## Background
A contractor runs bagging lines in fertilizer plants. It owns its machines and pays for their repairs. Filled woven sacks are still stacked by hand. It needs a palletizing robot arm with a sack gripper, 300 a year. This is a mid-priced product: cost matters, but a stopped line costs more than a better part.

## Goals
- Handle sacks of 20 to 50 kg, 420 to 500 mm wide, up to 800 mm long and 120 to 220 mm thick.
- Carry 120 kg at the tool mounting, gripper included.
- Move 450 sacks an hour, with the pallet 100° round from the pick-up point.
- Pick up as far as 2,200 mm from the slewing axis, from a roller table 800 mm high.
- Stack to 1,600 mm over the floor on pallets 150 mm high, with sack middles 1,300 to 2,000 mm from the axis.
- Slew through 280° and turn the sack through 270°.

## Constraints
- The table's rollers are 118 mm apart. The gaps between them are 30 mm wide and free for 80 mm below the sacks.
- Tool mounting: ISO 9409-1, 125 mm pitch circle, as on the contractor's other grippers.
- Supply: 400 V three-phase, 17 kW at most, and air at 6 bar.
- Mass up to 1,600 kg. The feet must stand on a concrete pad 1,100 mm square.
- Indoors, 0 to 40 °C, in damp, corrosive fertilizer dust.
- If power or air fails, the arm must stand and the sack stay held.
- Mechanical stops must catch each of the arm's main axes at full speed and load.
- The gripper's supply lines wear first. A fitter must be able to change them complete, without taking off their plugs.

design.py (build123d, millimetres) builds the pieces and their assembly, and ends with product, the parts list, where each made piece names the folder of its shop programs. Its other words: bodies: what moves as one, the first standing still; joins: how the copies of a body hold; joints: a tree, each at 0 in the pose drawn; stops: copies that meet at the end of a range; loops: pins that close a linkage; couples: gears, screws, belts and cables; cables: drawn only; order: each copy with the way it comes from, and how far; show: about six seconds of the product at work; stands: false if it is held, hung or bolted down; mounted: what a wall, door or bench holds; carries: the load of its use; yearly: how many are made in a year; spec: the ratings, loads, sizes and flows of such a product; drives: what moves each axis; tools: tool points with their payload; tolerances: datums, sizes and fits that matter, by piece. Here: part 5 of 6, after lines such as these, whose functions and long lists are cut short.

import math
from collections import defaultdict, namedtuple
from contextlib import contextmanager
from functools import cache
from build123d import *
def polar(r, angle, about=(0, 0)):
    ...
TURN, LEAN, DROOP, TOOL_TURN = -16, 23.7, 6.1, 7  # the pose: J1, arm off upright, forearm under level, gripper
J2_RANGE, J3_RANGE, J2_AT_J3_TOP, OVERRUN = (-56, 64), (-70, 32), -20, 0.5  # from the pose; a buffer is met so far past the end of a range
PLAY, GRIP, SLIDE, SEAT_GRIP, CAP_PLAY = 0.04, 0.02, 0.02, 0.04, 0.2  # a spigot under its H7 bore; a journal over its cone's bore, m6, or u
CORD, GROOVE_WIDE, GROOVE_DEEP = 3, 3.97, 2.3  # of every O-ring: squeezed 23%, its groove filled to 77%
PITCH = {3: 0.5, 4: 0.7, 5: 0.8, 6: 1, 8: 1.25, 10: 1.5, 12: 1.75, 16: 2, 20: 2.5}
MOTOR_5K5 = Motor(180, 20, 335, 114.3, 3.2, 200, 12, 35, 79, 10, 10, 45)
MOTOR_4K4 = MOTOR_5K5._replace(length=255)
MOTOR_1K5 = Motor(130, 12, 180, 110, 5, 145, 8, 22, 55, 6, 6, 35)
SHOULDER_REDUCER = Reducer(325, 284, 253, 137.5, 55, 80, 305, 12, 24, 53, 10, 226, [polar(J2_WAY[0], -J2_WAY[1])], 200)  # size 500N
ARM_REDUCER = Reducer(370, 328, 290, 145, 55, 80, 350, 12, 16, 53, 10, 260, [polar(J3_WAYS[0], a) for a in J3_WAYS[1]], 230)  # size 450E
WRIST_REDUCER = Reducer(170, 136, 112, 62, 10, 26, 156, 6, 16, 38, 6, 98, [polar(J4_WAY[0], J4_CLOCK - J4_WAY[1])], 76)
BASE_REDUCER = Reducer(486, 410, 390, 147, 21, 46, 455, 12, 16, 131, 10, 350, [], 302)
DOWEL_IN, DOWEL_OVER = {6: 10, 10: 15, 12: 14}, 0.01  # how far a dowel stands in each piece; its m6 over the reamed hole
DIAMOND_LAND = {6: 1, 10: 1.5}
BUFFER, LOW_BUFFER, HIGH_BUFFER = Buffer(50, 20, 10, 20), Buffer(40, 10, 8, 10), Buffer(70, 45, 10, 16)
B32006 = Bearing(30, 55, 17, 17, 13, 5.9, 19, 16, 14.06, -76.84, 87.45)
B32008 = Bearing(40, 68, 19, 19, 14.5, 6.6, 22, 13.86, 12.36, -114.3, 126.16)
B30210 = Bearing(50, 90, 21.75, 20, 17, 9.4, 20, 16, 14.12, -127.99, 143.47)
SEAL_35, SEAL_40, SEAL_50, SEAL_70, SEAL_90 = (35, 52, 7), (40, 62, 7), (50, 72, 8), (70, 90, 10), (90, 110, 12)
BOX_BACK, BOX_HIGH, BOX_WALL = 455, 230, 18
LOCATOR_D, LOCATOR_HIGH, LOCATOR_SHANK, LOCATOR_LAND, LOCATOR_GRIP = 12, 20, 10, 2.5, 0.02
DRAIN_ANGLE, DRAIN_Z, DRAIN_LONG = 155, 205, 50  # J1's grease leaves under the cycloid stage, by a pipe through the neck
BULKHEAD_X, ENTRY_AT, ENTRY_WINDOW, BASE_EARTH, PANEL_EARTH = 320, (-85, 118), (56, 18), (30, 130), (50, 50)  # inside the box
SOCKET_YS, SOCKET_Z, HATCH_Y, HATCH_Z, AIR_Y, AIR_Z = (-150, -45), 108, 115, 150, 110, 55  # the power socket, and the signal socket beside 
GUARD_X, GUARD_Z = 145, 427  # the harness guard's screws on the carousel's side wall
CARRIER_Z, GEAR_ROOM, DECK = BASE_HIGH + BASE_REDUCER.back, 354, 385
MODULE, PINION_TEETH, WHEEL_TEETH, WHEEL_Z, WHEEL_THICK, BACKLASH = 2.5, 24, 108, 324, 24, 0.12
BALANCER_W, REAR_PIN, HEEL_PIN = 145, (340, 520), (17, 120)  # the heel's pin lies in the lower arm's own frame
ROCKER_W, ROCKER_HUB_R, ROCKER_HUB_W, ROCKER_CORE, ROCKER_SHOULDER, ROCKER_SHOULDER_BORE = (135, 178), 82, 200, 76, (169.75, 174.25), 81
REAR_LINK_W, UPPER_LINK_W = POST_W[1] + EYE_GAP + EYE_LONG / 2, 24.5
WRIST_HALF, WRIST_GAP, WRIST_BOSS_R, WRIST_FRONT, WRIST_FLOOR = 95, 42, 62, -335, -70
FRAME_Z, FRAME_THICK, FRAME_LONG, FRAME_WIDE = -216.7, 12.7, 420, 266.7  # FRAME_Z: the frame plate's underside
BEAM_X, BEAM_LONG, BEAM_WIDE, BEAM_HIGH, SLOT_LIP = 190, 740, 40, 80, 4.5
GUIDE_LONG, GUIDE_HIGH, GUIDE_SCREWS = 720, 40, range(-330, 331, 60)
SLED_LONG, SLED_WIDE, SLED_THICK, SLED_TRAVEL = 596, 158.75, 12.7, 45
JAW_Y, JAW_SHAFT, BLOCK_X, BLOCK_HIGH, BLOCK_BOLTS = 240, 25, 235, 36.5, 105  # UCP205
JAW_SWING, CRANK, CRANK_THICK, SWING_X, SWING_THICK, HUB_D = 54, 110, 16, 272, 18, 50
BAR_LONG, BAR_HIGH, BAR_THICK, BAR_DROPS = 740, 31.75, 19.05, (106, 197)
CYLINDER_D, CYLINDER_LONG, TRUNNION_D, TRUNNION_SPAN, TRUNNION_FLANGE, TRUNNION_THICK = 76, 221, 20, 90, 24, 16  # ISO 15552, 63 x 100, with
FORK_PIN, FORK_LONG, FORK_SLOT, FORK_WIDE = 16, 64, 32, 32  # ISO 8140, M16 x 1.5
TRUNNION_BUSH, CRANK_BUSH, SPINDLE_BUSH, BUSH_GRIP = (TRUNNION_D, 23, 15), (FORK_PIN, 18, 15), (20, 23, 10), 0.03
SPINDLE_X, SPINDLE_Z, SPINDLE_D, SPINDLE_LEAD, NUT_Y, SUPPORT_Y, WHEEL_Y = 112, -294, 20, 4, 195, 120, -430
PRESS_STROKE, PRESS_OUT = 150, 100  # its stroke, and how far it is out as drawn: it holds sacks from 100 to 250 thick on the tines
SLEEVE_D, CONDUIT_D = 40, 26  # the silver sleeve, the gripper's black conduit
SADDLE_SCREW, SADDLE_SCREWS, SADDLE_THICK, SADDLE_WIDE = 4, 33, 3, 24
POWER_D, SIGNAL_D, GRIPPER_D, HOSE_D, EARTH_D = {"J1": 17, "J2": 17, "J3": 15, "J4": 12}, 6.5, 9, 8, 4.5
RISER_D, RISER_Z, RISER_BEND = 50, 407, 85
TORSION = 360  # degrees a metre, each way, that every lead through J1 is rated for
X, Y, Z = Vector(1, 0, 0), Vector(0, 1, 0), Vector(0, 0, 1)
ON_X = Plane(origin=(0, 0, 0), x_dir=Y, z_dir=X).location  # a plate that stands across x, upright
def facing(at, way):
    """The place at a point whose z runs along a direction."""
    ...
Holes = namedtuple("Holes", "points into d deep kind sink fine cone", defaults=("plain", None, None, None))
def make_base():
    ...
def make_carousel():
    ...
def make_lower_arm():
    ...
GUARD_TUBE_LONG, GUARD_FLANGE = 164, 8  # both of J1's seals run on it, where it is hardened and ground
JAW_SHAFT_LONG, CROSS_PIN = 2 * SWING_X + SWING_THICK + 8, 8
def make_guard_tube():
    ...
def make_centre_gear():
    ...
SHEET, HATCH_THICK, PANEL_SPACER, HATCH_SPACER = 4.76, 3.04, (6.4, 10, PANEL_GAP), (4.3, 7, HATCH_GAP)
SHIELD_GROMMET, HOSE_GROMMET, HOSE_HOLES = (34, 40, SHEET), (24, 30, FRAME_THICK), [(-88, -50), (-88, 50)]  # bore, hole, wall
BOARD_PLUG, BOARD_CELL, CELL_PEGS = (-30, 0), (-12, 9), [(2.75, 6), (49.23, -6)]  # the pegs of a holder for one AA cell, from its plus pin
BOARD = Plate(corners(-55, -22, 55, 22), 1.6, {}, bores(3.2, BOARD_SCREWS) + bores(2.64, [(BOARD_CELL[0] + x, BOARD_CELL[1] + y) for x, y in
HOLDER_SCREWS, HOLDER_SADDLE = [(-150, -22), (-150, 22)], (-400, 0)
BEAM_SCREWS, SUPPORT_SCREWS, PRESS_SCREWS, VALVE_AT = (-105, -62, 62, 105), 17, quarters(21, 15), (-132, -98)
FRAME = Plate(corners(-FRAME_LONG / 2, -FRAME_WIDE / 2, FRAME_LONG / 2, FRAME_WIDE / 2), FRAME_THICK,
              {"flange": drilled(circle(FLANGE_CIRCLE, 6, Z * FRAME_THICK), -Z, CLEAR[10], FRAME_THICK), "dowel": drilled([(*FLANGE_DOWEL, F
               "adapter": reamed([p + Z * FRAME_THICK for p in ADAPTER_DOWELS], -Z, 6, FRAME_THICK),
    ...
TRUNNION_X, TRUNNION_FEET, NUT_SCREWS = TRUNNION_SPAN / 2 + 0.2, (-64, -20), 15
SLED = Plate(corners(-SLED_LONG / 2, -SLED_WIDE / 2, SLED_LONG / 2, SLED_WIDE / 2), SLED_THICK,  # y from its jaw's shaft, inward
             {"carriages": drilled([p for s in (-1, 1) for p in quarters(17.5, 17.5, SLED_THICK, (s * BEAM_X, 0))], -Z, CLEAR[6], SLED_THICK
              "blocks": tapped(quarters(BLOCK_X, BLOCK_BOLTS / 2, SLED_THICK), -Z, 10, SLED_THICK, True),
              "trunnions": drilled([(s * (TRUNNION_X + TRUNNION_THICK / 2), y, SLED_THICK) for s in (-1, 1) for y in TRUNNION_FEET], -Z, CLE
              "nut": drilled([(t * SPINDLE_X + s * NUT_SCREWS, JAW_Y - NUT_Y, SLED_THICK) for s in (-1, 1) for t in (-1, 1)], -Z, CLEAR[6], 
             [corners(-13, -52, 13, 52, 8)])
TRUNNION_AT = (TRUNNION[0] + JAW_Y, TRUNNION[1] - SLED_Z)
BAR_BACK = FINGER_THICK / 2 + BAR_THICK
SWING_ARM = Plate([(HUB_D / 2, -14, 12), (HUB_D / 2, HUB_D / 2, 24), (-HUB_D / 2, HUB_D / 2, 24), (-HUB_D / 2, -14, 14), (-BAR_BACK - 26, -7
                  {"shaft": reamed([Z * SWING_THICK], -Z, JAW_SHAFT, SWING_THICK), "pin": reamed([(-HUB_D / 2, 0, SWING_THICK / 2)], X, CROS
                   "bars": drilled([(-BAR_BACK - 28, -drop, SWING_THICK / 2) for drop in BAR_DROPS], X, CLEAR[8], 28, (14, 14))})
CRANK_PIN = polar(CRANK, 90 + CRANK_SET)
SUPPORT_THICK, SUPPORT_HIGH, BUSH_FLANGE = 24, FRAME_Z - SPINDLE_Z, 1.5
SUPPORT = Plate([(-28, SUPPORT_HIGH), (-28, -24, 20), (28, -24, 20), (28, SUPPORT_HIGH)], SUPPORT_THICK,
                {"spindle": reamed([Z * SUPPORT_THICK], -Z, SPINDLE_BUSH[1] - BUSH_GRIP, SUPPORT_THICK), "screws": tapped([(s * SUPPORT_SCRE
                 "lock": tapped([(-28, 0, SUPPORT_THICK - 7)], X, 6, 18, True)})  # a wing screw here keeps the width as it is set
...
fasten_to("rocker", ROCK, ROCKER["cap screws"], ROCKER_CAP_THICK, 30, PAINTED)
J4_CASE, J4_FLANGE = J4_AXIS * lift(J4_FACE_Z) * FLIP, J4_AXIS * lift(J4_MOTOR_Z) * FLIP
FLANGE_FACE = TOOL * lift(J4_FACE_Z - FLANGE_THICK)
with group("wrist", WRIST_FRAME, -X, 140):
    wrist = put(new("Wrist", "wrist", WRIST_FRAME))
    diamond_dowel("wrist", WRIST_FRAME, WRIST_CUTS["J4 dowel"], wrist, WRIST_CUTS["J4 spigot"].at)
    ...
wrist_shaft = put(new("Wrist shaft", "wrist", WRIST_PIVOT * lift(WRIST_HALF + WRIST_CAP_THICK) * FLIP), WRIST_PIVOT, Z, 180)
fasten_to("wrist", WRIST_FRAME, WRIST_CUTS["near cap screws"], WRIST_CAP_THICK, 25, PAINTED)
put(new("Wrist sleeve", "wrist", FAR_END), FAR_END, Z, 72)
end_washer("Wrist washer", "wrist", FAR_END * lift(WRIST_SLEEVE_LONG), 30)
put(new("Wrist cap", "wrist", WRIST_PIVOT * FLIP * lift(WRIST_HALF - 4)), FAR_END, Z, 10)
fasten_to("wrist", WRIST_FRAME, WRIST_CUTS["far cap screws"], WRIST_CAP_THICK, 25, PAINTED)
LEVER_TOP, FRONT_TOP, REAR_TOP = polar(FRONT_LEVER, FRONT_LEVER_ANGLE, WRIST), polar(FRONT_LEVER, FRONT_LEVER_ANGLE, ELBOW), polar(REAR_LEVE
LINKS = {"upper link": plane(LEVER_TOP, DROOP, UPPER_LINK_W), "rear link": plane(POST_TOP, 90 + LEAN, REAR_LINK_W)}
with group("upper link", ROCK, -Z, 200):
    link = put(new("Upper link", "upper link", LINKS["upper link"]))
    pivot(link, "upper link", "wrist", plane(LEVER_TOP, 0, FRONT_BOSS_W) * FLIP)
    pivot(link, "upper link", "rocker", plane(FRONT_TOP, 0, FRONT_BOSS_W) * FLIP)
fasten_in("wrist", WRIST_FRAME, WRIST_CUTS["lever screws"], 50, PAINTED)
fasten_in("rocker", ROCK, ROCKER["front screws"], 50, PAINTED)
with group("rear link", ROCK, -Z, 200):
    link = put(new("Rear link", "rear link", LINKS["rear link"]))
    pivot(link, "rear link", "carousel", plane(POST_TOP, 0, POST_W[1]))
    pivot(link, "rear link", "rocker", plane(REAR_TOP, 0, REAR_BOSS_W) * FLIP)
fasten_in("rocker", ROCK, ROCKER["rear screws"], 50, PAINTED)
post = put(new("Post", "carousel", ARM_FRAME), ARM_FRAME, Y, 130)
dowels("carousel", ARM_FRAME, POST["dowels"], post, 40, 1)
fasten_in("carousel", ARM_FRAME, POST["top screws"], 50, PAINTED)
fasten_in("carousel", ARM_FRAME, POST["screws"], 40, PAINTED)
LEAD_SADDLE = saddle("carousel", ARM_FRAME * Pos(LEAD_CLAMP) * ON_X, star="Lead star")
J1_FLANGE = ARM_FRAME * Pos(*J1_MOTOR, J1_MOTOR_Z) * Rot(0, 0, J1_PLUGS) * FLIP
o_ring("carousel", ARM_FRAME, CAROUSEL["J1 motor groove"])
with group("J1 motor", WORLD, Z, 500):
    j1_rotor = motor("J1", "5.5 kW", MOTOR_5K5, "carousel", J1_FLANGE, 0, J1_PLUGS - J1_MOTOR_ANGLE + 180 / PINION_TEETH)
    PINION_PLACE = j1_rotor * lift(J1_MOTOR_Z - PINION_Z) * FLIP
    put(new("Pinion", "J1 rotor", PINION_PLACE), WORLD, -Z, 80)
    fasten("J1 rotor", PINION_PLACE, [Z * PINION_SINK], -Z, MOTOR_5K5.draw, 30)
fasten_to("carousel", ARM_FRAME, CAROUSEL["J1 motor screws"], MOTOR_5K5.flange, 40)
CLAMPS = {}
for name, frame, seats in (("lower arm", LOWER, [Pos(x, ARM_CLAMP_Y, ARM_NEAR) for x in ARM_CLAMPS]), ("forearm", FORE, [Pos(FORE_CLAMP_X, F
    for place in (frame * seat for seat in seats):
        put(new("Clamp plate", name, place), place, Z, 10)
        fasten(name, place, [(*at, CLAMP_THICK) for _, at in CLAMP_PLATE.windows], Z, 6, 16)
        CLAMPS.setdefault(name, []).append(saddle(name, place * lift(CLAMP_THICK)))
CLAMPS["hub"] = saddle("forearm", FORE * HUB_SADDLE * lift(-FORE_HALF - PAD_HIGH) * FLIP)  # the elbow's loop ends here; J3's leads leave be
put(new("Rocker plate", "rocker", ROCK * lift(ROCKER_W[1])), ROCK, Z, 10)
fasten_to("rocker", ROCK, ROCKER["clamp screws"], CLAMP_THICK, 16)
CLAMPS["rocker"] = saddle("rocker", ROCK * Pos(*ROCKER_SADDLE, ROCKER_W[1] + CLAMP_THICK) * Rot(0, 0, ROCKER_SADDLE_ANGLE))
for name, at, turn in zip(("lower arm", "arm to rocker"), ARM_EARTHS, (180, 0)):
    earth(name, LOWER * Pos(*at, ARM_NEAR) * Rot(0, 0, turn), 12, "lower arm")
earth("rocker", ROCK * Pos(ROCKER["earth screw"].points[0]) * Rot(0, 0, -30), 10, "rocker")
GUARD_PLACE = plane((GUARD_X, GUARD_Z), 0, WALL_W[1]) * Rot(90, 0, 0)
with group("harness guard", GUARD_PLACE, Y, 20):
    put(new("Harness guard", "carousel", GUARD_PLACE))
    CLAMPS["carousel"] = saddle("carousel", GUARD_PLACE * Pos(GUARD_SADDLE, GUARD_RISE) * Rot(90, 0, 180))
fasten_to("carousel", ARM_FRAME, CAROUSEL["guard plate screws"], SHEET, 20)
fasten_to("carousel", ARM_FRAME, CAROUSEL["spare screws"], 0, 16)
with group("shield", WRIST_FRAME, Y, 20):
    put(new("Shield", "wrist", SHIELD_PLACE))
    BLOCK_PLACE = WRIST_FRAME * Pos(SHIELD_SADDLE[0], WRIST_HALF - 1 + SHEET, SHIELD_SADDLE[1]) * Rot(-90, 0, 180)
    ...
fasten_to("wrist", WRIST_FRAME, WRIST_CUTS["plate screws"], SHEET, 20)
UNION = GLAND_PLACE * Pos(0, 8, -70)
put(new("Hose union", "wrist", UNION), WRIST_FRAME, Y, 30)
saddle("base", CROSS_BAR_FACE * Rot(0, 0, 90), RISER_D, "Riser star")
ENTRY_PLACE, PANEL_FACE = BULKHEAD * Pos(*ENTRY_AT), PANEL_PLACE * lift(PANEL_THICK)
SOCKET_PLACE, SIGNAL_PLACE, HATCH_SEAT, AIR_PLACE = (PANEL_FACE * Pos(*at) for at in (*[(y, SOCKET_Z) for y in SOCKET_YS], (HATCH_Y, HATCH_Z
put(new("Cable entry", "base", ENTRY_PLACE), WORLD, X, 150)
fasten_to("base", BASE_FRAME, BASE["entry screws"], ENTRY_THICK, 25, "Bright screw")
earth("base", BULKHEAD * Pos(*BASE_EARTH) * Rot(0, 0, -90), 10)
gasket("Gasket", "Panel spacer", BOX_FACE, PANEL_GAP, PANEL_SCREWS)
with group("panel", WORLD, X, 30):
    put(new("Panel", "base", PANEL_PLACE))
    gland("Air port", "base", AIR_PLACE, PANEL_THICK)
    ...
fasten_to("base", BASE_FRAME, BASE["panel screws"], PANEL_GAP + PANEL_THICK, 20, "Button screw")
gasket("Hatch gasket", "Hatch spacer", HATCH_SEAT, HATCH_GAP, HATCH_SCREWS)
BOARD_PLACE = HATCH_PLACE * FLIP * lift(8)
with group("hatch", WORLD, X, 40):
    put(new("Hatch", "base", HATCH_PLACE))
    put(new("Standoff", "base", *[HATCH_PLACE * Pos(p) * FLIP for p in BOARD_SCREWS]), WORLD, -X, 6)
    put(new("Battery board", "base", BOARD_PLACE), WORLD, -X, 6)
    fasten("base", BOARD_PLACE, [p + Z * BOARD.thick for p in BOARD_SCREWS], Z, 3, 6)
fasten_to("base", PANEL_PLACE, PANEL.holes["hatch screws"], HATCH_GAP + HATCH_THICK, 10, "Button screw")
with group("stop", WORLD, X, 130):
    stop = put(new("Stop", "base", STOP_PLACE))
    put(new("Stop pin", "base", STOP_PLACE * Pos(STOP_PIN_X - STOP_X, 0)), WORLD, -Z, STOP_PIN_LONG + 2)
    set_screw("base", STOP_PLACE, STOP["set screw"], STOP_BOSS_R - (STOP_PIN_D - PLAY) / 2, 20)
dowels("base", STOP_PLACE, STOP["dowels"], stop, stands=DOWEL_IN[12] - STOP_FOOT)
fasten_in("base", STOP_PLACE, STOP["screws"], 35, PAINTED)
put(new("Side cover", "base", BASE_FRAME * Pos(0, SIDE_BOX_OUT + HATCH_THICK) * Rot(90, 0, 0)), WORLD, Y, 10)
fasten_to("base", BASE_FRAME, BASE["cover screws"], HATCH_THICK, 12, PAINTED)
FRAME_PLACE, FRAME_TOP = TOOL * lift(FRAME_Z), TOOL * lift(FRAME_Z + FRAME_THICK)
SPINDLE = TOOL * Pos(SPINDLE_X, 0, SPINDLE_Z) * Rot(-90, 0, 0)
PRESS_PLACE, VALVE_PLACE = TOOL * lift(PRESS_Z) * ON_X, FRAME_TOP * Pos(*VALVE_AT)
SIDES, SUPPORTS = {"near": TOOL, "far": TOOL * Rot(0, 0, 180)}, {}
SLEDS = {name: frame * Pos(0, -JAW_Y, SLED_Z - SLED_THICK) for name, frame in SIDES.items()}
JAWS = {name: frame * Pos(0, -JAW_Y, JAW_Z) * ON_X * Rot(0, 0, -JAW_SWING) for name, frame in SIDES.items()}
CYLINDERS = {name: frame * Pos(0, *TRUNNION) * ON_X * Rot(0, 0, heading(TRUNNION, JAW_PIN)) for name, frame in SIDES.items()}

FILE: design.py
def jaw(name):
    """A sled with its shaft, fingers and cylinder."""
    sled, frame, cylinder = SLEDS[name], JAWS[name], CYLINDERS[name]
    on_sled, on_jaw = f"{name} sled", f"{name} jaw"
    put(new("Sled", on_sled, sled))
    with group(f"{name} shaft", frame, -Vector(CRANK_PIN).normalized(), 150):
        shaft = put(new("Jaw shaft", on_jaw, frame * lift(-JAW_SHAFT_LONG / 2)))
        crank = put(new("Crank", on_jaw, frame * lift(-CRANK_THICK / 2)), frame, Z, JAW_SHAFT_LONG / 2 + 10)
        put(new("Crank bush", on_jaw, frame * Pos(*CRANK_PIN, -CRANK_BUSH[2] / 2)), frame, Z, 18, press=crank)
        for s in (-1, 1):
            place = sled * Pos(s * BLOCK_X, 0) * Rot(0, 0, s * 90) * Rot(0, 180, 0)
            put(new("Pillow block", on_sled, place) + new("Pillow block ring", on_jaw, place), frame, Z * s, 70)
            set_screw(on_jaw, place, BLOCK_RING_HOLES["set screw"], 17 - (JAW_SHAFT - PLAY / 2) / 2, 6)
            put(new("Swing arm", on_jaw, frame * lift(s * SWING_X - SWING_THICK / 2)), frame, Z * s, 24)
        put(new("Cross pin", on_jaw, *[frame * facing((HUB_D / 2, 0, z), X) * Rot(0, 0, 90) for z in (-SWING_X, 0, SWING_X)]), frame, X, HUB_D + 2, press=shaft)
    block_feet = [p - Z * (SLED_THICK + BLOCK_FOOT) for p in SLED.holes["blocks"].points]
    put(new("Block washer", on_sled, *[sled * Pos(p) * FLIP for p in block_feet]), sled, -Z, 10)
    fasten(on_sled, sled, [p - Z * BLOCK_WASHER[2] for p in block_feet], -Z, 10, 30)
    bars = [frame * Plane(origin=(-BAR_BACK, -drop, 0), x_dir=-Z, z_dir=X).location for drop in BAR_DROPS]
    put(new("Finger bar", on_jaw, *bars), frame, X, 10)
    for s in (-1, 1):
        fasten_in(on_jaw, frame * lift(s * SWING_X - SWING_THICK / 2), SWING_ARM.holes["bars"], 30, "Bright screw")
    put(new("Finger", on_jaw, *[frame * lift(x) for x in FINGER_XS]), frame, X, 10)
    for bar in bars:
        fasten_in(on_jaw, bar, BAR.holes["fingers"], 30, "Bright screw", behind=True)
    put(new("Jaw cylinder", f"{name} cylinder", cylinder) + new("Jaw cylinder rod", f"{name} rod", cylinder), sled, Z, 60)
    for s in (-1, 1):
        place = sled * Pos(s * (TRUNNION_X + TRUNNION_THICK / 2) - TRUNNION_THICK / 2, 0, SLED_THICK) * ON_X
        with group(f"{name} trunnion {(s + 3) // 2}", sled, X * s, 24):
            cheek = put(new("Trunnion plate", on_sled, place))
            put(new("Trunnion bush", on_sled, place * Pos(*TRUNNION_AT, (TRUNNION_THICK - TRUNNION_BUSH[2]) / 2)), place, Z, 16, press=cheek)
    fasten_in(on_sled, sled, SLED.holes["trunnions"], 25, "Bright screw", behind=True)
    fork = cylinder * Pos(CYLINDER_REACH, 0, FORK_WIDE / 2)
    put(new("Shoulder screw", f"{name} rod", fork), fork, Z, 52)
    put(new("Fork nut", f"{name} rod", fork * lift(-FORK_WIDE) * FLIP), fork, -Z, 20)


def collar(outward, at):
    put(new("Collar", "spindle", outward * lift(at)), outward, Z, 450 - at)
    set_screw("spindle", outward * lift(at), COLLAR_HOLES["set screw"], 16 - SPINDLE_D / 2 + DIMPLE, 8)


with group("gripper", WORLD, -Z, 60):
    frame_plate = put(new("Frame plate", "gripper", FRAME_PLACE))
    dowel_pair("gripper", FRAME_PLACE, FRAME.holes["adapter"], frame_plate)
    put(new("Hose grommet", "gripper", *[FRAME_PLACE * Pos(*at) for at in HOSE_HOLES]), WORLD, Z, 20)
    put(new("Press cylinder", "gripper", FRAME_PLACE) + new("Press slide", "press", FRAME_PLACE), WORLD, -Z, 10)
    fasten_in("gripper", FRAME_PLACE, FRAME.holes["press"], 16, "Bright screw")
    for k, s in enumerate((-1, 1)):
        beam = TOOL * Pos(s * BEAM_X, 0, FRAME_Z - BEAM_HIGH / 2) * Rot(90, 0, 0)
        guide = TOOL * Pos(s * BEAM_X, 0, FRAME_Z - BEAM_HIGH) * Rot(0, 0, 90) * FLIP
        with group(f"beam {k + 1}", WORLD, -Z, 10):
            profile = put(new("Beam", "gripper", beam * lift(-BEAM_LONG / 2)))
            put(new("Slot nut M8", "gripper", *[TOOL * Pos(s * BEAM_X, y, FRAME_Z - SLOT_LIP) * Rot(0, 0, 90) for y in BEAM_SCREWS]), TOOL, Y, 620)
            put(new("Slot nut M6", "gripper", *[guide * Pos(x, 0, -SLOT_LIP) for x in GUIDE_SCREWS]), TOOL, Y, 840)
            for end in (beam, beam * FLIP):
                put(new("End cap", "gripper", end * lift(BEAM_LONG / 2)), end, Z, 12, press=profile)
            carriages = {new("Carriage", f"{name} sled", guide * Pos(t * JAW_Y, 0))[0]: way(guide, X * (-t * JAW_Y / 2)) for name, t in zip(SIDES, (-1, 1))}
            put(new("Guide rail", "gripper", guide) + list(carriages), WORLD, -Z, 10)
            for covered in (False, True):  # the carriages are run aside for the screws under them
                fasten("gripper", guide, [(x, 0, 13) for x in GUIDE_SCREWS if (abs(abs(x) - JAW_Y) < 50) == covered], Z, 6, 25, "Bright screw")
            STEPS[-1][-1]["aside"] = carriages
    fasten_in("gripper", FRAME_PLACE, FRAME.holes["beams"], 25, "Bright screw")
    with group("spindle", WORLD, -Z, 20):
        put(new("Spindle", "spindle", SPINDLE))
        for name, outward in (("near", SPINDLE * Rot(0, 180, 0)), ("far", SPINDLE)):
            upright = outward * Rot(0, 0, 180)
            SUPPORTS[name] = upright * lift(SUPPORT_Y - SUPPORT_THICK / 2)
            collar(outward, COLLARS[0])
            with group(f"{name} support", outward, Z, 340):
                support = put(new("Support", "gripper", SUPPORTS[name]))
                put(new("Spindle bush", "gripper", SUPPORTS[name]), outward, -Z, 12, press=support)
            put(new("Spindle nut", f"{name} sled", upright * lift(NUT_Y)), outward, Z, 280)
            collar(outward, COLLARS[1])
        lock = SUPPORT.holes["lock"].points[0]
        put(new("Wing screw", "gripper", SUPPORTS["near"] * facing((-20 - (SPINDLE_D - PLAY) / 2, lock.Y, lock.Z), -X)), SUPPORTS["near"], -X, 22)
        put(new("Handwheel", "spindle", SPINDLE * lift(WHEEL_Y)), SPINDLE, -Z, 30)
        set_screw("spindle", SPINDLE * lift(WHEEL_Y), HANDWHEEL_HOLES["set screw"], 19 - SPINDLE_D / 2 + DIMPLE, 10)
    fasten_in("gripper", FRAME_PLACE, FRAME.holes["supports"], 30, "Bright screw")
    for s, name in ((1, "near"), (-1, "far")):
        with group(f"{name} jaw", WORLD, -Z, 150):
            jaw(name)
        fasten_in(f"{name} sled", SLEDS[name], SLED.holes["carriages"], 20, "Bright screw", behind=True)
        fasten(f"{name} sled", SLEDS[name], [(s * SPINDLE_X + t * NUT_SCREWS, JAW_Y - NUT_Y, 0) for t in (-1, 1)], -Z, 6, 25, "Bright screw")
    put(new("Valve block", "gripper", VALVE_PLACE) + new("Silencer", "gripper", *[VALVE_PLACE * facing((27, y, z), X) for y, z in SILENCERS])
        + new("Valve plug", "gripper", VALVE_PLACE * facing((-27, *VALVE_PLUG), -X)) + new("Valve inlet", "gripper", VALVE_PLACE * facing((-27, *VALVE_INLET), -X)), WORLD, Z, 10)
    fasten_to("gripper", FRAME_PLACE, FRAME.holes["valves"], VALVE_HIGH, 55, "Bright screw")
    put(new("Holder", "gripper", FRAME_TOP), WORLD, Z, 10)
    fasten_to("gripper", FRAME_PLACE, FRAME.holes["holder"], SHEET, 16, "Bright screw")
    CLAMPS["gripper"] = saddle("gripper", FRAME_TOP * Pos(*HOLDER_SADDLE, SHEET), CONDUIT_D)
    put(new("Adapter", "gripper", FRAME_TOP), WORLD, Z, 15)
fasten_in("gripper", FRAME_PLACE, FRAME.holes["flange"], 65, behind=True)
put(new("Press plate", "press", PRESS_PLACE), WORLD, -Z, 10)
fasten("press", PRESS_PLACE, [p + Y * SUNK for p in PRESS_PLATE.holes["screws"].points], -Y, 6, 16, "Sunk screw")

# ---------------------------------------------------------------- cables: each stop is a body, a point and a direction
def stops(body, frame, *rows):
    return [(body, Vector(point(frame, *at)), Vector(way(frame, Vector(direction).normalized()))) for at, direction in rows]


def cable(d, finish, *runs):
    return {"d": d, "finish": finish, "through": [[body, list(at), list(direction)] for run in runs for body, at, direction in run]}


def beside(run, place, frame=ARM_FRAME, across=Y):
    """The same way, for one cable of a bundle. place: where it lies in the bundle, whose x starts along a direction of a frame."""
    shifted, across = [], Vector(way(frame, across))
    for body, at, direction in run:
        across = (across - direction * across.dot(direction)).normalized()
        shifted.append((body, at + across * place[0] + direction.cross(across) * place[1], direction))
    return shifted


def span(body, clamp, *free):
    """Through a saddle, and on toward the next."""
    return clamp, stops(body, clamp, *[((s * SADDLE_WIDE / 2, 0, 0), X) for s in (-1, 1)]) + [stop for run in free for stop in run]


def into_terminal(body, name):
    return stops(body, EARTHS[name], *[((TERMINAL_END[0] + x, 0, TERMINAL_END[2] + z), -X) for x, z in ((25, 2), (-5, 0))])


def into_plug(body, axis, k):
    return stops(body, LEADS[axis][k], ((0, 0, 0), -Y))


RISER = [*stops("base", BASE_FRAME, ((2 * RISER_BEND + 10, ENTRY_AT[0] / 2, 0), (-0.15, 0.4, -1))),
         *stops("base", Pos(RISER_BEND, 0, RISER_Z - SADDLE_WIDE / 2), ((RISER_BEND, 0, 0), -Z), ((0, 0, -RISER_BEND), -X), ((-RISER_BEND, 0, 0), Z), ((-RISER_BEND, 0, SADDLE_WIDE), Z)),
         *stops("carousel", ARM_FRAME, ((0, 0, DECK + GUARD_FLANGE), Z))]
OUTLET = stops("carousel", ARM_FRAME, ((20, -70, 470), (0.4, -1, 0)), ((66, -170, 432), (0.1, -1, -0.2)), ((60, -216, GUARD_Z), (-0.3, -1, 0)))
SPANS = [span("carousel", CLAMPS["carousel"], stops("carousel", ARM_FRAME, ((-198, -285, 398), (-1, -0.25, 0))), stops("lower arm", ARM_FRAME, ((-376, -328, 557), (-0.2, 0, 1)))),
         span("lower arm", CLAMPS["lower arm"][0]),
         span("lower arm", CLAMPS["lower arm"][1], stops("rocker", ARM_FRAME, ((-840, -300, 1600), (-0.75, 0.17, 0.66)), ((-1003, -222, 1815), (0, 0.15, 1)))),
         span("rocker", CLAMPS["rocker"], stops("rocker", ARM_FRAME, ((-800, -40, 2120), (0.55, 0.7, 0.45))), stops("forearm", ARM_FRAME, ((-745, 135, 2030), (-0.4, 0.25, -0.85)))),
         span("forearm", CLAMPS["hub"], stops("forearm", FORE, ((-375, 0, -92), -X))),
         span("forearm", CLAMPS["forearm"][0], stops("forearm", ARM_FRAME, ((-1420, 120, 1485), (-0.72, 0.2, -0.68))), stops("wrist", ARM_FRAME, ((-1590, 148, 1408), (-1, 0, 0.05)))),
         span("wrist", CLAMPS["wrist"])]
SLEEVES = [run[1:] + after[:1] for (_, run), (_, after) in zip(SPANS, SPANS[1:])]  # one length from saddle to saddle
CONDUIT = [*stops("wrist", GLAND_PLACE, ((0, 0, 30), Z)),
           *stops("wrist", ARM_FRAME, ((-2190, 120, 1975), (-1, -0.2, 0)), ((-2300, 75, 1850), (-0.45, -0.3, -0.85))),
           *stops("gripper", CLAMPS["gripper"], ((-160, 35, 130), (-0.45, -0.4, -0.8)), ((-110, 0, 0), X), ((90, 0, 0), X))]
TO_GLAND = stops("wrist", GLAND_PLACE, ((0, 0, -14), Z))
TO_J3 = stops("forearm", FORE, ((-258, 8, -155), (0.3, 0, -1)), ((-226, 85, -222), (0.15, 1, -0.1)), ((-172, 204, -274), (0.7, 0, -0.7)))
TO_J4 = stops("wrist", WRIST_FRAME, ((-180, 160, 122), (0, -0.1, 1)), ((SHIELD_HOLE[0], WRIST_HALF + 1, SHIELD_HOLE[1]), (0.3, -1, -0.35)))
POWER_SHEATH = "#e8622c plastic"
BOW, TIE_D, TIE_R = 19, 3, 20


def riser(name):
    """From its socket through the cable entry, which grips it, down into the pedestal, and up through the saddle there and through J1."""
    slot, socket = list(HARNESS).index(name), SOCKET_PLACE if name in (*POWER_D, "earth") else SIGNAL_PLACE
    start = stops("base", AIR_PLACE, ((0, 0, -12), -Z)) if name == "air" else stops("base", socket, ((0, 9 * slot - 40, 14), -Z))
    x, y = RISER_STAR[name]
    return [*start, *stops("base", ENTRY_PLACE, *[((*ENTRY_HOLES[name], z), -Z) for z in (ENTRY_THICK + 2, -BOX_WALL)]), *beside(RISER, (y, -x), WORLD)]


def sheath(name):
    return POWER_SHEATH if name in POWER_D else {"earth": "green plastic", "air": "blue plastic"}.get(name, "black rubber")

def j1_lead(name, *runs):
    """One lead from the base's panel through J1, and on along the runs."""
    return {"bought": f"{LEAD_KINDS[name]}, PUR, rated for torsion of +/-{TORSION} degrees/m", **cable(HARNESS[name], sheath(name), riser(name), *runs)}


def harness(name, *ends, last=CLAMPS["wrist"]):
    """One cable along the sleeve, which it leaves behind its last saddle."""
    runs = [beside(OUTLET[::-1], ARM_STAR[name], CLAMPS["carousel"], Z)[::-1]]
    for clamp, run in SPANS:
        runs.append(beside(run[:2] if clamp is last else run, ARM_STAR[name], clamp, Z))
        if clamp is last:
            return j1_lead(name, *runs, *ends)


def deck_lead(name, *ends):
    """One cable under the saddle on the stand."""
    return j1_lead(name, beside(stops("carousel", LEAD_SADDLE, ((-16, 0, 0), X), ((30, 0, 0), X)), DECK_STAR[name], LEAD_SADDLE, Z), *ends)


def guard_tie(low, high):
    """A cable tie through two holes of the harness guard, and round the leads behind it."""
    out, middle = GUARD.holes["ties"].into, (low + high) / 2
    leads = middle - out * SLEEVE_D
    back = (leads - out * TIE_R, -Z)
    return cable(TIE_D, "white plastic", stops("carousel", GUARD_PLACE, back, (leads - Z * TIE_R, out), (low + out * SHEET, out),
                                               (middle + out * (SHEET + TIE_D), Z), (high + out * SHEET, -out), (leads + Z * TIE_R, -out), back))


def valve_port(at, long):
    return stops("gripper", VALVE_PLACE, ((-27 - long, *at), X))


def from_valve(port, hole):
    """Up from a port on the valve block, over in a bow, and down through the frame plate."""
    a, b = Vector(VALVE_AT[0] + port[0], VALVE_AT[1] + port[1], VALVE_HIGH), Vector(*hole, VALVE_HIGH)
    ahead = (b - a).normalized()
    return stops("gripper", FRAME_TOP, (tuple(a), Z), *[(tuple(p + Z * BOW), ahead) for p in (a + ahead * BOW, b - ahead * BOW)], (tuple(b), -Z), ((*hole, -FRAME_THICK - 5), -Z))


def slack_loop(name, s, z):
    """Under the frame plate, and in a level S between crank and beam. It holds 135 of slack, and pays out 45 as the sled is wound outward."""
    return (stops("gripper", FRAME_PLACE, ((-66, 104 * s, -z), (0.7, s, 0)), ((-36, 165 * s, -z), (0, s, 0)))
            + stops(f"{name} sled", FRAME_PLACE, ((-152, 305 * s, 10 - z), (0, s, 0.3)), ((-52, 388 * s, 62 - z), (1, 0.2 * s, 0.3))))


def cylinder_lines():
    """From the valve block to both ends of each cylinder, and to its end switches."""
    lines = []
    for name, s in (("near", -1), ("far", 1)):
        for n, x in enumerate(CYLINDER_PORTS):
            lines.append(cable(6, "clear", from_valve((-12 + 10 * n, 12 * s), (-92 + 8 * n, 50 * s - 4)), slack_loop(name, s, 34 + 8 * n), stops(f"{name} cylinder", CYLINDERS[name], ((x, CYLINDER_D / 2 + 14, 0), -Y))))
        lines.append(cable(4, "grey plastic", from_valve((-22, 6 * s), (-96, 50 * s + 3)), slack_loop(name, s, 50), stops(f"{name} cylinder", CYLINDERS[name], ((-CYLINDER_LONG / 2, CYLINDER_D / 2 - 3, 0), -Y))))
    lines.append(cable(4, "grey plastic", from_valve((21, -6), (-80, -46)), stops("gripper", FRAME_PLACE, ((-48, 0, -95), X))))
    for n, z in enumerate((-50, PRESS_END - PRESS_BODY)):
        lines.append(cable(6, "clear", from_valve((12, -12 + 14 * n), (-88, (-45, 55)[n])), stops("gripper", FRAME_PLACE, ((-48, 0, z), X))))
    return lines


CABLES = [
    *[cable(SLEEVE_D, "silver fabric", run) for run in SLEEVES], cable(CONDUIT_D, "black plastic", CONDUIT),
    *[deck_lead(name, stops("carousel", ARM_FRAME, ((-68, 225, 440 + 30 * k), (0.2, 1, -0.15)), ((-14 + 30 * k, 290 - 15 * k, 470 + 50 * k), (0.75, 0.15, 0.65))), into_plug("carousel", "J1", k))
      for k, name in enumerate(("J1", "J1 encoder"))],
    deck_lead("J2", into_plug("carousel", "J2", 0)), deck_lead("J2 encoder", stops("carousel", ARM_FRAME, ((-125, 255, 675), (-0.45, 0.7, 0.55))), into_plug("carousel", "J2", 1)),
    *[harness(name, beside(TO_J3, (0, 12 * k), CLAMPS["hub"], -X), into_plug("forearm", "J3", k), last=CLAMPS["hub"]) for k, name in enumerate(("J3", "J3 encoder"))],
    *[harness(name, beside(TO_J4, polar(7, 180 * k)), into_plug("wrist", "J4", k)) for k, name in enumerate(("J4", "J4 encoder"))],
    harness("gripper", stops("wrist", COUPLING, ((0, 0, -COUPLING_LONG / 2), Z))),
    cable(GRIPPER_D, "black rubber", stops("wrist", COUPLING, ((0, 0, COUPLING_LONG / 2), Z)), beside(TO_GLAND + CONDUIT, (-4.5, 0)), valve_port(VALVE_PLUG, VALVE_PLUG_LONG)),
    harness("earth", into_terminal("lower arm", "lower arm"), last=CLAMPS["lower arm"][0]),
    cable(EARTH_D, "green plastic", [(body, at, -along) for body, at, along in into_terminal("lower arm", "arm to rocker")[::-1]], SPANS[2][1][:3],
          stops("rocker", ROCK, ((-130, 60, 240), (0.5, 0.75, -0.45))), into_terminal("rocker", "rocker")),
    cable(EARTH_D, "green plastic", stops("base", SOCKET_PLACE, ((-15, -45, 14), -Z)), stops("base", BASE_FRAME, ((385, -70, 50), (-0.4, 1, 0)), ((345, 10, 50), (-0.5, 1, 0))), stops("base", EARTHS["base"], ((TERMINAL_END[0] - 5, 0, TERMINAL_END[2]), -X))),
    cable(EARTH_D, "green plastic", stops("base", SOCKET_PLACE, ((-15, 45, 14), -Z)), stops("base", BASE_FRAME, ((400, -100, 185), Y), ((420, 20, 160), (0.3, 0.7, -0.7))), into_terminal("base", "panel")),
    cable(HOSE_D, "blue plastic", stops("base", AIR_PLACE, ((0, 0, 22), Z)), stops("base", WORLD, ((650, 60, 400), (0.3, -0.3, -1)), ((1100, -190, HOSE_D / 2 + 1), (1, -0.5, 0)))),
    harness("air", stops("wrist", UNION, ((0, 0, -FITTING_LONG), Z), ((0, 0, 0), Z))),
    cable(HOSE_D, "blue plastic", stops("wrist", UNION, ((0, 0, 0), Z), ((0, 0, FITTING_LONG), Z)), beside(TO_GLAND + CONDUIT, (4.5, 0)), valve_port(VALVE_INLET, FITTING_LONG - 10)),
    cable(5, "grey plastic", stops("base", SIGNAL_PLACE, ((20, 45, 14), -Z)), stops("base", BOARD_PLACE, ((*BOARD_PLUG, 60), (0.3, 0, -1)), ((*BOARD_PLUG, BOARD.thick), -Z))),
    *[cable(d, "black rubber", stops("base", socket, ((0, 0, 156), Z)), stops("base", WORLD, ((900, y - 50, 380), (0.25, -0.2, -1)), ((1100, y - 180, d / 2 + 1), (1, -0.5, 0))))
      for d, socket, y in zip((32, 22), (SOCKET_PLACE, SIGNAL_PLACE), SOCKET_YS)],
    *cylinder_lines(), *[guard_tie(*GUARD.holes["ties"].points[k:k + 2]) for k in (0, 2)]]

# ---------------------------------------------------------------- the pieces
ORANGE, GREY, BLACK, LIGHT_GREY = "#f59a0c paint", "#8f8a86 paint", "black paint", "#9a9c9e paint"
IRON, DUCTILE, A356, ALLOY, PIN_STEEL, MILD, ALUMINIUM, STAINLESS, BRONZE = (
    "cast iron", "ductile iron", "aluminium A356", "alloy steel 42CrMo4", "case-hardening steel 16MnCr5", "mild steel S235", "aluminium 6061-T6", "stainless steel 304", "phosphor bronze")
MADE = [(IRON, ORANGE, ["Base", "Balancer bracket"]),
        (DUCTILE, ORANGE, ["Carousel", "Lower arm", "Stop", "Post", "Rocker", "Rear link", "Upper link"]), (A356, ORANGE, ["Forearm", "Wrist"]),
        (ALLOY, "steel", ["Link pin", "Stub", "Wrist sleeve"]), (ALLOY, ORANGE, ["Wrist shaft"]), (ALLOY, "blackened steel", ["Tool flange"]), (ALLOY, "zinc steel", ["Jaw shaft"]),
        (PIN_STEEL, "steel", ["Centre gear", "Pinion", "Balancer pin"]), (BRONZE, "bronze", ["Thrust collar"]),
        ("steel C45", "blackened steel", ["Pin washer", "Stub washer", "Wrist washer", "Heel cap"]), ("steel C45", ORANGE, ["Eye cap", "Rocker cap", "Wrist cap", "Keeper"]),
        (MILD, GREY, ["Pedestal top", "Foot", "Gusset", "Leg", "Upper rail", "Lower rail"]),
        (MILD, BLACK, ["Clamp plate", "Rocker plate", "Holder", "Hatch", "Shield", "Barrel eye"]), (MILD, LIGHT_GREY, ["Harness guard"]), (MILD, ORANGE, ["Panel"]),
        ("steel C45", "blackened steel", ["Guard tube"]), (ALUMINIUM, "aluminium", ["Frame plate", "Sled", "Trunnion plate", "Swing arm", "Crank", "Finger bar"]),
        (ALUMINIUM, "black anodised aluminium", ["Adapter", "Support", "Saddle block"]), ("aluminium 6063-T6", "aluminium", ["Beam"]), (STAINLESS, "stainless steel", ["Finger", "Press plate"]),
        ("foam", "black rubber", ["Gasket", "Hatch gasket"]), ("FR4", "green plastic", ["Battery board"]), (MILD, ORANGE, ["Side cover"]), ("structural steel S355", ORANGE, ["Stop pin"]),
        ("steel C45", "steel", ["Pin spacer", "Stub spacer", "Wrist spacer"]), (MILD, GREY, ["Cross bar"])]
# Small sheet pieces are tumbled and large ones brushed. The pedestal's feet, the milled plates and the rims of a casting's machined faces are dressed by hand to 0.5 before their coat; these breaks aren't drawn
# Screws are of class 12.9, the bright ones A2-70. Forearm and wrist are heat-treated to T6; their threads are 2 d long, and take the torque of class 8.8 (M12: 43 kN, where 25 mm strip at 95).
# All have threadlocker, which also seals those in through holes, and the caps go on liquid gasket; neither is listed as a join
SCREWS = {"Screw": ("ISO4762", "blackened steel"), PAINTED: ("ISO4762", ORANGE), "Bright screw": ("ISO4762", "stainless steel"),
          "Button screw": ("ISO7380", "zinc steel"), "Sunk screw": ("ISO10642", "stainless steel"), "Set screw": ("ISO4026", "blackened steel"), "Bolt": ("ISO4017", "blackened steel")}


def thread(male, d, z0, z1, pitch=None):
    return [{"male": male, "d": d, "pitch": pitch or PITCH[d], "from": [0, 0, z0], "to": [0, 0, z1]}]


def threads(features):
    return [{"male": False, "d": f.d, "pitch": f.fine or PITCH[f.d], "from": list(p), "to": list(p + f.into * f.deep)} for f in features.values() if isinstance(f, Holes) and "tapped" in f.kind for p in f.points]


def bought(name, grams, finish="steel", material="steel", tapped_holes=None):
    return {"bought": name, "grams": grams, "finish": finish, "material": material, **({"threads": tapped_holes} if tapped_holes else {})}


def servomotor(size, m, rating, kg):
    name = f"AC servomotor {size} 400 V, {rating}, with 24 V brake, thermal protector, shaft seal and absolute encoder"
    shares = {"housing": (0.27, BLACK, "aluminium"), "stator": (0.37, "copper", "steel"), "rotor": (0.22, "steel", "steel"), "brake": (0.1, "blackened steel", "steel"),
              "encoder": (0.01, "black plastic", "ABS"), "bearing": (0.01, "steel", "steel"), "plug": (0.005, "nickel", "zinc"), **({} if m is MOTOR_1K5 else {"power plug": (0.02, "nickel", "zinc")})}
    return {f"Motor {part} {size}": bought(name, round(1000 * kg * share), finish, material, threads(motor_threads(m)) if part == "rotor" else None) for part, (share, finish, material) in shares.items()}


def cycloidal(piece, name, r, kg, inputs, input_holes=None):
    return {f"{piece} reducer case": bought(name, 240 * kg, ORANGE, tapped_holes=threads(case_ports(r))), f"{piece} reducer carrier": bought(name, 680 * kg, tapped_holes=threads(carrier_holes(r))),
            f"{piece} reducer bearing": bought(name, 29 * kg), **{part: bought(name, grams, tapped_holes=input_holes) for part, grams in inputs.items()},
            **({} if r is BASE_REDUCER else {f"{piece} reducer seal": bought(name, round(r.body / 38), "black rubber", "rubber NBR")})}


def unit(name, **parts):
    """The parts of one bought unit: grams, finish, material, threads."""
    return {part.replace("_", " "): bought(name, *data) for part, data in parts.items()}


PIECES = {
    **{name: {"folder": name.lower().replace(" ", "_"), "material": material, "finish": finish} for material, finish, names in MADE for name in names},
    **{name: {"bought": f"{SCREWS[kind][0]} {size}", "finish": SCREWS[kind][1]} for name in PLACES for kind, _, size in [name.rpartition(" ")] if kind in SCREWS},
    **servomotor("5.5 kW", MOTOR_5K5, "35 N m, 21 A", 30), **servomotor("4.4 kW", MOTOR_4K4, "28 N m, 16.5 A", 23), **servomotor("1.5 kW", MOTOR_1K5, "9.5 N m, 5.4 A", 8),
    **cycloidal("Base", "hollow cycloidal reducer, 3136 N m, ratio 35.6, sealed underneath, with a side drain", BASE_REDUCER, 84, {"Base input sleeve": 4800}, threads(SLEEVE_HOLES)),
    # J2's main bearing is tilted by 10,420 N m at most: 3,870 from the balancer's 23 kN, 168 beside its middle, and 6,550 from J1's peak
    **cycloidal("Shoulder", "cycloidal reducer, size 500N, 4900 N m, ratio 159, main bearing for 11000 N m of tilt, with output seal", SHOULDER_REDUCER, 57, {"J2 input gear": 2000}),
    **cycloidal("Arm", "cycloidal reducer, size 450E, 4410 N m, ratio 155, main bearing for 8820 N m of tilt, with output seal", ARM_REDUCER, 66, {"J3 input gear": 850}),
    **cycloidal("Wrist", "cycloidal reducer, 412 N m, ratio 57, with output seal", WRIST_REDUCER, 6, {"J4 input gear": 330}),
    **{f"{part} ring {size}": bought(f"taper roller bearing {size}, {b.bore} x {b.outer} x {b.wide}", grams)
       for size, b, both in ((32006, B32006, (56, 114)), (32008, B32008, (89, 181)), (30210, B30210, (178, 362))) for part, grams in zip(("Outer", "Inner"), both)},
    **{f"Seal {s[0]}": bought("rotary shaft seal {} x {} x {}, type A, nbr".format(*s), round(s[0] * s[2] / 10), "black rubber", "rubber NBR") for s in (SEAL_35, SEAL_40, SEAL_50, SEAL_70, SEAL_90)},
    **{name: {"bought": f"ORING {name.split()[1]}x{CORD}", "finish": "black rubber", "material": "rubber NBR"} for name in PLACES if name.startswith("O-ring")},
    **{f"Bonded seal {d}": bought("bonded seal M{}, {} x {} x {}, nitrile, 400 bar".format(d, *size), d / 10, "zinc steel") for d, size in BONDED_SEAL.items()},
    **{name: {**bought(f"rubber grommet for a {hole} mm hole, {hole} x {bore}, {thick} mm panel", 7, "black rubber", "rubber NBR"), "flexible": True}
       for name, (bore, hole, thick) in (("Shield grommet", SHIELD_GROMMET), ("Hose grommet", HOSE_GROMMET))},
    **{name: bought("round spacer, bore {}, outside {}, {} long, brass".format(*size), grams, "brass", "brass") for name, size, grams in (("Panel spacer", PANEL_SPACER, 1.6), ("Hatch spacer", HATCH_SPACER, 0.4))},
    **unit("gas balancer cylinder 100 x 125, 20 kN, delivered empty, with charging and vent valve", Balancer_barrel=(12000, BLACK, "steel", threads(BARREL_HOLES)), Balancer_rod=(5200, "chrome", "steel", threads(ROD_EYE_HOLES)),
           Balancer_valve=(25, "zinc steel"), Bellows_clip=(30, "stainless steel"), Balancer_bellows=(200, "black rubber", "rubber NBR")),
    **unit("heavy duty connector 48 B, modular, 12 contacts of 1000 V 70 A and 24 of 500 V 16 A, keyed, with locking levers", Socket=(650, LIGHT_GREY, "aluminium"), Hood=(750, LIGHT_GREY, "aluminium"),
           Hood_gland=(150, "nickel", "brass")),
    **unit("heavy duty connector 48 B, screened, 72 signal contacts, keyed, with locking levers", Signal_socket=(650, LIGHT_GREY, "aluminium"), Signal_hood=(750, LIGHT_GREY, "aluminium"),
           Signal_gland=(150, "nickel", "brass")),
    **unit("profile rail and carriage 25", Guide_rail=(2300,), Carriage=(510, "steel", "steel", threads(CARRIAGE_HOLES))),
    **unit("housed ball bearing for a 25 shaft, 36.5 high, bolts 105 apart", Pillow_block=(700, LIGHT_GREY, "cast iron"), Pillow_block_ring=(86, "steel", "steel", threads(BLOCK_RING_HOLES))),
    **unit("air cylinder ISO 15552, 63 x 100, 10 bar, front trunnion flange, fork end, flow controls, end switches", Jaw_cylinder=(2500, "aluminium", "aluminium"), Jaw_cylinder_rod=(1000, "chrome")),
    **unit("guided air cylinder 32 x 150, 10 bar, flow controls, end switches", Press_cylinder=(1550, "aluminium", "aluminium", threads(PRESS_TOP_HOLES)), Press_slide=(1300, "chrome", "steel", threads(PRESS_FOOT_HOLES))),
    **unit("valve block, three bistable 5/2 solenoid valves 24 V 3 W, with silencers, pressure switch, keyed 19-pole M23 plug and push-in inlet", Valve_block=(450, "black plastic", "aluminium", threads(VALVE_HOLES)),
           Valve_plug=(90, "nickel", "zinc"), Valve_inlet=(15, "nickel", "brass", thread(True, 10, 0, -7)), Silencer=(25, "brass", "brass", thread(True, 10, 0, -7))),
    **unit("lead screw Tr 20 x 4, right and left hand, with block nuts", Spindle=(1500,), Spindle_nut=(620, "bronze", "bronze", threads(NUT_HOLES))),
    "Collar": bought("set collar DIN705 A20", 52, "zinc steel", "steel", threads(COLLAR_HOLES)),
    "Handwheel": bought("disc handwheel 80, bore 20", 130, "black plastic", "bakelite", threads(HANDWHEEL_HOLES)),
    "Needle bearing": bought("machined-ring needle bearing RNA 6904, one seal, 25 x 37 x 30, C0 44 kN", 100),  # two bear 23 kN at most: a static safety of 3.8
    "Grease nipple": bought("grease nipple DIN 71412 A, M6", 4, "zinc steel", "steel", thread(True, 6, 0, -5.5)),
    "Drain pipe": bought("extension piece M10 x 1, male and female, 50 long", 50, "zinc steel", "steel", thread(True, 10, 0, -7, 1) + thread(False, 10, DRAIN_LONG, DRAIN_LONG - 11, 1)),
    **{name: bought(f"polyurethane buffer {b.d} x {b.high}, 90 Shore A, with stud M{b.stud}", grams, "black rubber", "rubber NBR", thread(True, b.stud, 0, -b.long)) for name, b, grams in (("Buffer", BUFFER, 85), ("Low buffer", LOW_BUFFER, 35), ("High buffer", HIGH_BUFFER, 300))},
    **{name: bought(f"hardened dowel pin ISO 8734, {d} m6 x {long}", round(d * d * long / 165, 1)) for name in PLACES if name.startswith("Dowel") for d, long in [map(int, name.split()[1].split("x"))]},
    **{f"Diamond dowel {d}": bought(f"hardened locating pin, diamond head {d} e7 x {DOWEL_IN[d]}, shank {d} p6", round(d * d * DOWEL_IN[d] / 105, 1)) for d in DIAMOND_LAND},
    **{f"{kind} pin": bought(f"hardened locating pin, {kind.lower()} head {LOCATOR_D} e7 x {LOCATOR_HIGH}, shank {LOCATOR_SHANK} p6", grams) for kind, grams in (("Round", 25), ("Diamond", 19))},
    "Cable coupling": bought("M23 plug and cable socket, 19-pole, keyed, IP67", 170, "nickel", "zinc"), "Hose union": bought("push-in union for 8 mm hose", 7, "black plastic", "PA6"),
    **{name: bought("wrapped composite bush {} x {} x {}".format(*size), size[0] / 2.7, "bronze") for name, size in (("Trunnion bush", TRUNNION_BUSH), ("Crank bush", CRANK_BUSH))},
    "Spindle bush": bought("flanged plain bush ISO3547 20 x 23 x 11.5, PTFE-lined", 12, "bronze"),
    "Wing screw": bought("wing screw M6 x 20, DIN 316, zinc steel", 15, "zinc steel", "steel", thread(True, 6, 0, -20)),
    "Cable entry": bought("split cable entry frame for eleven cables, with gland inserts and strain relief, IP65", 150, "black plastic", "PA6"),
    "Ring terminal": bought("ring cable lug M6 for 6 mm2, tinned", 2, "tin", "copper"), "Tooth washer": bought("serrated lock washer DIN6798 A6.4", 0.4, "zinc steel"),
    "Cross pin": bought("slotted spring pin ISO 8752 8 x 50, heavy duty, 42.76 kN", 11.2, "blackened steel", "spring steel"),
    "Eye bolt": bought("eye bolt DIN580 M16, 700 kg, steel C15E, zinc-plated", 273, "zinc steel", "steel", thread(True, 16, 0, -27)),
    "Anchor": bought("bonded floor anchor M16", 140, "zinc steel", "steel", thread(True, 16, 0, 90)),
    "Anchor nut": {"bought": "ISO4032 M16"}, "Fork nut": {"bought": "ISO7040 M12"}, "Block washer": {"bought": "ISO7089 M10"}, "Base washer": bought("hardened washer EN 14399-6, 21 x 37 x 4", 23), "Flange dowel": {"bought": "ISO2338 10x60"},

    "Grease plug": bought("taper screw plug DIN906 M10x1, steel, hexagon socket 5", 4, "zinc steel", "steel", thread(True, 10, 0, -8, 1)),
    "Shoulder screw": bought("shoulder screw ISO7379 16 x 32, M12", 100, "blackened steel", "steel", thread(True, 12, -FORK_WIDE, -FORK_WIDE - 18)),
    "Standoff": bought("hexagon standoff M3 x 8, male and female", 2, "brass", "brass", thread(True, 3, 0, -3) + thread(False, 3, 8, 1.5)),
    "End cap": bought("end cap for profile 40 x 80", 15, "black plastic", "PA6"),
    **{f"Slot nut M{d}": bought(f"T-slot nut for profile, slot 8, M{d}", 13, "zinc steel", "steel", thread(False, d, 1.2, -6.4)) for d in (6, 8)},
    **{f"Saddle {d}": bought(f"two-hole pipe saddle {d}", 1.3 * d, finish) for d, finish in ((SLEEVE_D, "zinc steel"), (CONDUIT_D, BLACK), (RISER_D, "zinc steel"))},
    **{name: bought(f"slit rubber cable star {d}, strain relief grommet for {len(holes)} cables", grams, "black rubber", "rubber NBR")
       for name, holes, d, grams in (("Cable star", ARM_STAR, SLEEVE_D, 22), ("Lead star", DECK_STAR, SLEEVE_D, 22), ("Riser star", RISER_STAR, RISER_D, 29))},
    **{name + part: bought(f"{words}{part} M{d} x 1.5", grams, "nickel", "brass", thread(not part, d, *span, 1.5))
       for name, words, d in (("Conduit gland", "conduit fitting", 25), ("Air port", "bulkhead push-in fitting for 8 mm hose", 16)) for part, grams, span in (("", 2 * d, (0, -12)), (" nut", round(d * d / 55), (0, 5)))},
}


# ---------------------------------------------------------------- how it moves
def hinge(name, on, moves, frame, direction=Z, limits=None, **more):
    return {"name": name, "type": "hinge", "on": on, "moves": moves, "at": point(frame, 0, 0, 0), "axis": way(frame, direction), **({"range": limits} if limits else {}), **more}


def slide(name, on, moves, frame, direction, limits, **more):
    return {**hinge(name, on, moves, frame, direction, limits, **more), "type": "slide"}


def loop(one, other, frame):
    return {"between": [one, other], "at": point(frame, 0, 0, 0), "axis": way(frame)}


J1_STAGE, J2_RATIO, J3_RATIO, J4_RATIO, EFFICIENCY = 35.6, 159, 155, 57, 0.8
J1_RATIO = J1_STAGE * WHEEL_TEETH / PINION_TEETH
HANDWHEEL_TURNS = 360 * SLED_TRAVEL / SPINDLE_LEAD
JOINTS = [
    hinge("J1", "base", "carousel", J1_CARRIER, Z, [-160 - TURN, 160 - TURN]),
    # J2 runs from 80 forward to 40 back. The controller ties the two ranges, so that the forearm stays between 14 above level and 107 below;
    # each is given here for one setting of the other. Buffers stand behind both ends of each
    hinge("J2", "carousel", "lower arm", LOWER, -Z, list(J2_RANGE), after={"J3": -45}),
    hinge("J3", "lower arm", "forearm", FORE, -Z, list(J3_RANGE), after={"J2": J2_AT_J3_TOP}),
    hinge("wrist pivot", "forearm", "wrist", WRIST_PIVOT),
    hinge("J4", "wrist", "gripper", FLANGE_FACE, Z, [-360, 360]),  # the flange's range; this gripper's conduit has slack for 300 of it, to which the controller is set
    hinge("rocker", "lower arm", "rocker", ROCK * lift(ROCKER_SHOULDER[0])), hinge("rear link", "carousel", "rear link", LINKS["rear link"]),
    hinge("upper link", "wrist", "upper link", LINKS["upper link"]),
    hinge("balancer", "lower arm", "balancer", BALANCER),
    slide("piston", "balancer", "piston", BALANCER * Pos(PISTON_AT, 0), X, list(BALANCER_STROKE)),
    hinge("J1 sleeve", "carousel", "J1 sleeve", J1_INPUT), hinge("J1 rotor", "carousel", "J1 rotor", J1_FLANGE, -Z), hinge("J2 rotor", "carousel", "J2 rotor", J2_FLANGE, -Z),
    hinge("J3 rotor", "forearm", "J3 rotor", J3_FLANGE, -Z), hinge("J4 rotor", "wrist", "J4 rotor", J4_FLANGE, -Z),
    hinge("width", "gripper", "spindle", SPINDLE, Z, [-HANDWHEEL_TURNS, HANDWHEEL_TURNS], holds_by=["Wing screw-1", "Spindle-1"]),
    slide("press", "gripper", "press", FRAME_PLACE, -Z, [-PRESS_OUT, PRESS_STROKE - PRESS_OUT]),
    *[joint for name in SIDES for joint in (
        slide(f"{name} sled", "gripper", f"{name} sled", SLEDS[name], Y, [-SLED_TRAVEL, SLED_TRAVEL]), hinge(f"{name} jaw", f"{name} sled", f"{name} jaw", JAWS[name]),
        hinge(f"{name} cylinder", f"{name} sled", f"{name} cylinder", CYLINDERS[name]), slide(f"{name} grip", f"{name} cylinder", f"{name} rod", CYLINDERS[name], -X, [0, round(CYLINDER_STROKE, 2)]))]]
STOPS = [{"joint": joint, "at": end + sense * OVERRUN, "between": pair} for joint, ends, pairs in (
    ("J2", J2_RANGE, (["Lower arm-1", "Buffer-1"], ["Lower arm-1", "Buffer-2"])), ("J3", J3_RANGE, (["Forearm-1", "Buffer-3"], ["Forearm-1", "High buffer-1"]))) for end, sense, pair in zip(ends, (-1, 1), pairs)]
LOOPS = [loop("rear link", "rocker", plane(REAR_TOP, 0, REAR_LINK_W)), loop("upper link", "rocker", plane(FRONT_TOP, 0, UPPER_LINK_W)), loop("piston", "carousel", plane(REAR_PIN, 0, BALANCER_W)),
         *[loop(f"{name} rod", f"{name} jaw", CYLINDERS[name] * Pos(CYLINDER_REACH, 0)) for name in SIDES]]
COUPLES = [
    {"follows": "J1 sleeve", "drive": "J1", "ratio": J1_STAGE, "between": [j1_parts[-1], j1_parts[1]], "unit": True},
    {"follows": "J1 rotor", "drive": "J1 sleeve", "ratio": -WHEEL_TEETH / PINION_TEETH, "between": ["Pinion-1", "Centre gear-1"]},
    *[{"follows": f"{axis} rotor", "drive": axis, "ratio": ratio, "between": [f"{axis} input gear-1", output], "unit": True} for axis, ratio, output in (("J2", J2_RATIO, j2_parts[0]), ("J3", -J3_RATIO, j3_parts[1]), ("J4", J4_RATIO, j4_parts[1]))],
    *[{"follows": f"{name} sled", "drive": "width", "ratio": SPINDLE_LEAD / 360, "between": [f"Spindle nut-{k + 1}", "Spindle-1"], "unit": True, "left": name == "near"} for k, name in enumerate(SIDES)]]


def servo_drive(axis, motor_torque, ratio, reducer_rated, speed):
    """The lesser of what the motor gives through its gearing and what the reducer is rated for; the peak is 2.5 times that."""
    rated = round(min(motor_torque * ratio * EFFICIENCY, reducer_rated))
    return {"joint": axis, "by": MOTORS[axis], "rated": rated, "peak": round(2.5 * rated), "speed": speed, "brake": True}


def air_drive(joint, parts, bore, piston_rod, speed):
    """At 6 bar."""
    return {"joint": joint, "by": parts, "rated": round(0.6 * math.pi / 4 * (bore ** 2 - piston_rod ** 2)), "peak": round(0.6 * math.pi / 4 * bore ** 2), "speed": speed}


# At full stretch with the payload J3 holds 1,900 N m, since the links take the wrist's moment, and J2 holds 3,600: 5,900 less 2,300 from the balancer.
DRIVES = [servo_drive("J1", 35, J1_RATIO, 3136, 110), servo_drive("J2", 35, J2_RATIO, 4900, 110), servo_drive("J3", 28, J3_RATIO, 4410, 115), servo_drive("J4", 9.5, J4_RATIO, 412, 300),
          *[air_drive(f"{name} grip", [f"Jaw cylinder-{k + 1}", f"Jaw cylinder rod-{k + 1}"], 63, 20, 250) for k, name in enumerate(SIDES)], air_drive("press", ["Press cylinder-1", "Press slide-1"], 32, 16, 250)]
SHUT, OPEN = ({"near grip": at * round(CYLINDER_STROKE, 2), "far grip": at * round(CYLINDER_STROKE, 2), "press": at * PRESS_STROKE - PRESS_OUT} for at in (1, 0))

if __name__ == "__main__":
    assembly = Compound(children=[
        *[at * make_foot() for at in PLACES["Foot"]],  # Foot
        *[at * make_leg() for at in PLACES["Leg"]],  # Leg
        *[at * make_lower_rail() for at in PLACES["Lower rail"]],  # Lower rail
        *[at * make_upper_rail() for at in PLACES["Upper rail"]],  # Upper rail
        *[at * make_gusset() for at in PLACES["Gusset"]],  # Gusset
        *[at * make_cross_bar() for at in PLACES["Cross bar"]],  # Cross bar
        *[at * make_pedestal_top() for at in PLACES["Pedestal top"]],  # Pedestal top
        *[at * make_anchor() for at in PLACES["Anchor"]],  # Anchor
        *[at * make_nut(16, 24, 14.8) for at in PLACES["Anchor nut"]],  # Anchor nut
        *[at * make_base() for at in PLACES["Base"]],  # Base
        *[at * make_eye_bolt() for at in PLACES["Eye bolt"]],  # Eye bolt
        *[at * make_reducer_case(BASE_REDUCER) for at in PLACES["Base reducer case"]],  # Base reducer case
        *[at * make_reducer_carrier(BASE_REDUCER) for at in PLACES["Base reducer carrier"]],  # Base reducer carrier
        *[at * make_reducer_bearing(BASE_REDUCER) for at in PLACES["Base reducer bearing"]],  # Base reducer bearing
        *[at * make_input_sleeve() for at in PLACES["Base input sleeve"]],  # Base input sleeve
        *[at * make_seal(*SEAL_90) for at in PLACES["Seal 90"]],  # Seal 90
        *[at * make_centre_gear() for at in PLACES["Centre gear"]],  # Centre gear
        *[at * make_carousel() for at in PLACES["Carousel"]],  # Carousel
        *[at * make_o_ring(BASE_REDUCER.ring) for at in PLACES["O-ring 302"]],  # O-ring 302
        *[at * make_guard_tube() for at in PLACES["Guard tube"]],  # Guard tube
        *[at * make_plug() for at in PLACES["Grease plug"]],  # Grease plug
        *[at * make_drain_pipe() for at in PLACES["Drain pipe"]],  # Drain pipe
        *[at * make_nipple() for at in PLACES["Grease nipple"]],  # Grease nipple
        *[at * make_buffer(BUFFER) for at in PLACES["Buffer"]],  # Buffer
        *[at * make_buffer(LOW_BUFFER) for at in PLACES["Low buffer"]],  # Low buffer
        *[at * make_buffer(HIGH_BUFFER) for at in PLACES["High buffer"]],  # High buffer
        *[at * make_o_ring(SHOULDER_REDUCER.ring) for at in PLACES["O-ring 200"]],  # O-ring 200
        *[at * make_o_ring(ARM_REDUCER.ring) for at in PLACES["O-ring 230"]],  # O-ring 230
        *[at * make_lower_arm() for at in PLACES["Lower arm"]],  # Lower arm
        *[at * make_reducer_case(SHOULDER_REDUCER) for at in PLACES["Shoulder reducer case"]],  # Shoulder reducer case
        *[at * make_reducer_carrier(SHOULDER_REDUCER) for at in PLACES["Shoulder reducer carrier"]],  # Shoulder reducer carrier
        *[at * make_reducer_bearing(SHOULDER_REDUCER) for at in PLACES["Shoulder reducer bearing"]],  # Shoulder reducer bearing
        *[at * make_reducer_seal(SHOULDER_REDUCER) for at in PLACES["Shoulder reducer seal"]],  # Shoulder reducer seal
        *[at * make_reducer_case(ARM_REDUCER) for at in PLACES["Arm reducer case"]],  # Arm reducer case
        *[at * make_reducer_carrier(ARM_REDUCER) for at in PLACES["Arm reducer carrier"]],  # Arm reducer carrier
        *[at * make_reducer_bearing(ARM_REDUCER) for at in PLACES["Arm reducer bearing"]],  # Arm reducer bearing
        *[at * make_reducer_seal(ARM_REDUCER) for at in PLACES["Arm reducer seal"]],  # Arm reducer seal
        *[at * make_seal(*SEAL_50) for at in PLACES["Seal 50"]],  # Seal 50
        *[at * make_motor_stator(MOTOR_5K5) for at in PLACES["Motor stator 5.5 kW"]],  # Motor stator 5.5 kW
        *[at * make_motor_rotor(MOTOR_5K5) for at in PLACES["Motor rotor 5.5 kW"]],  # Motor rotor 5.5 kW
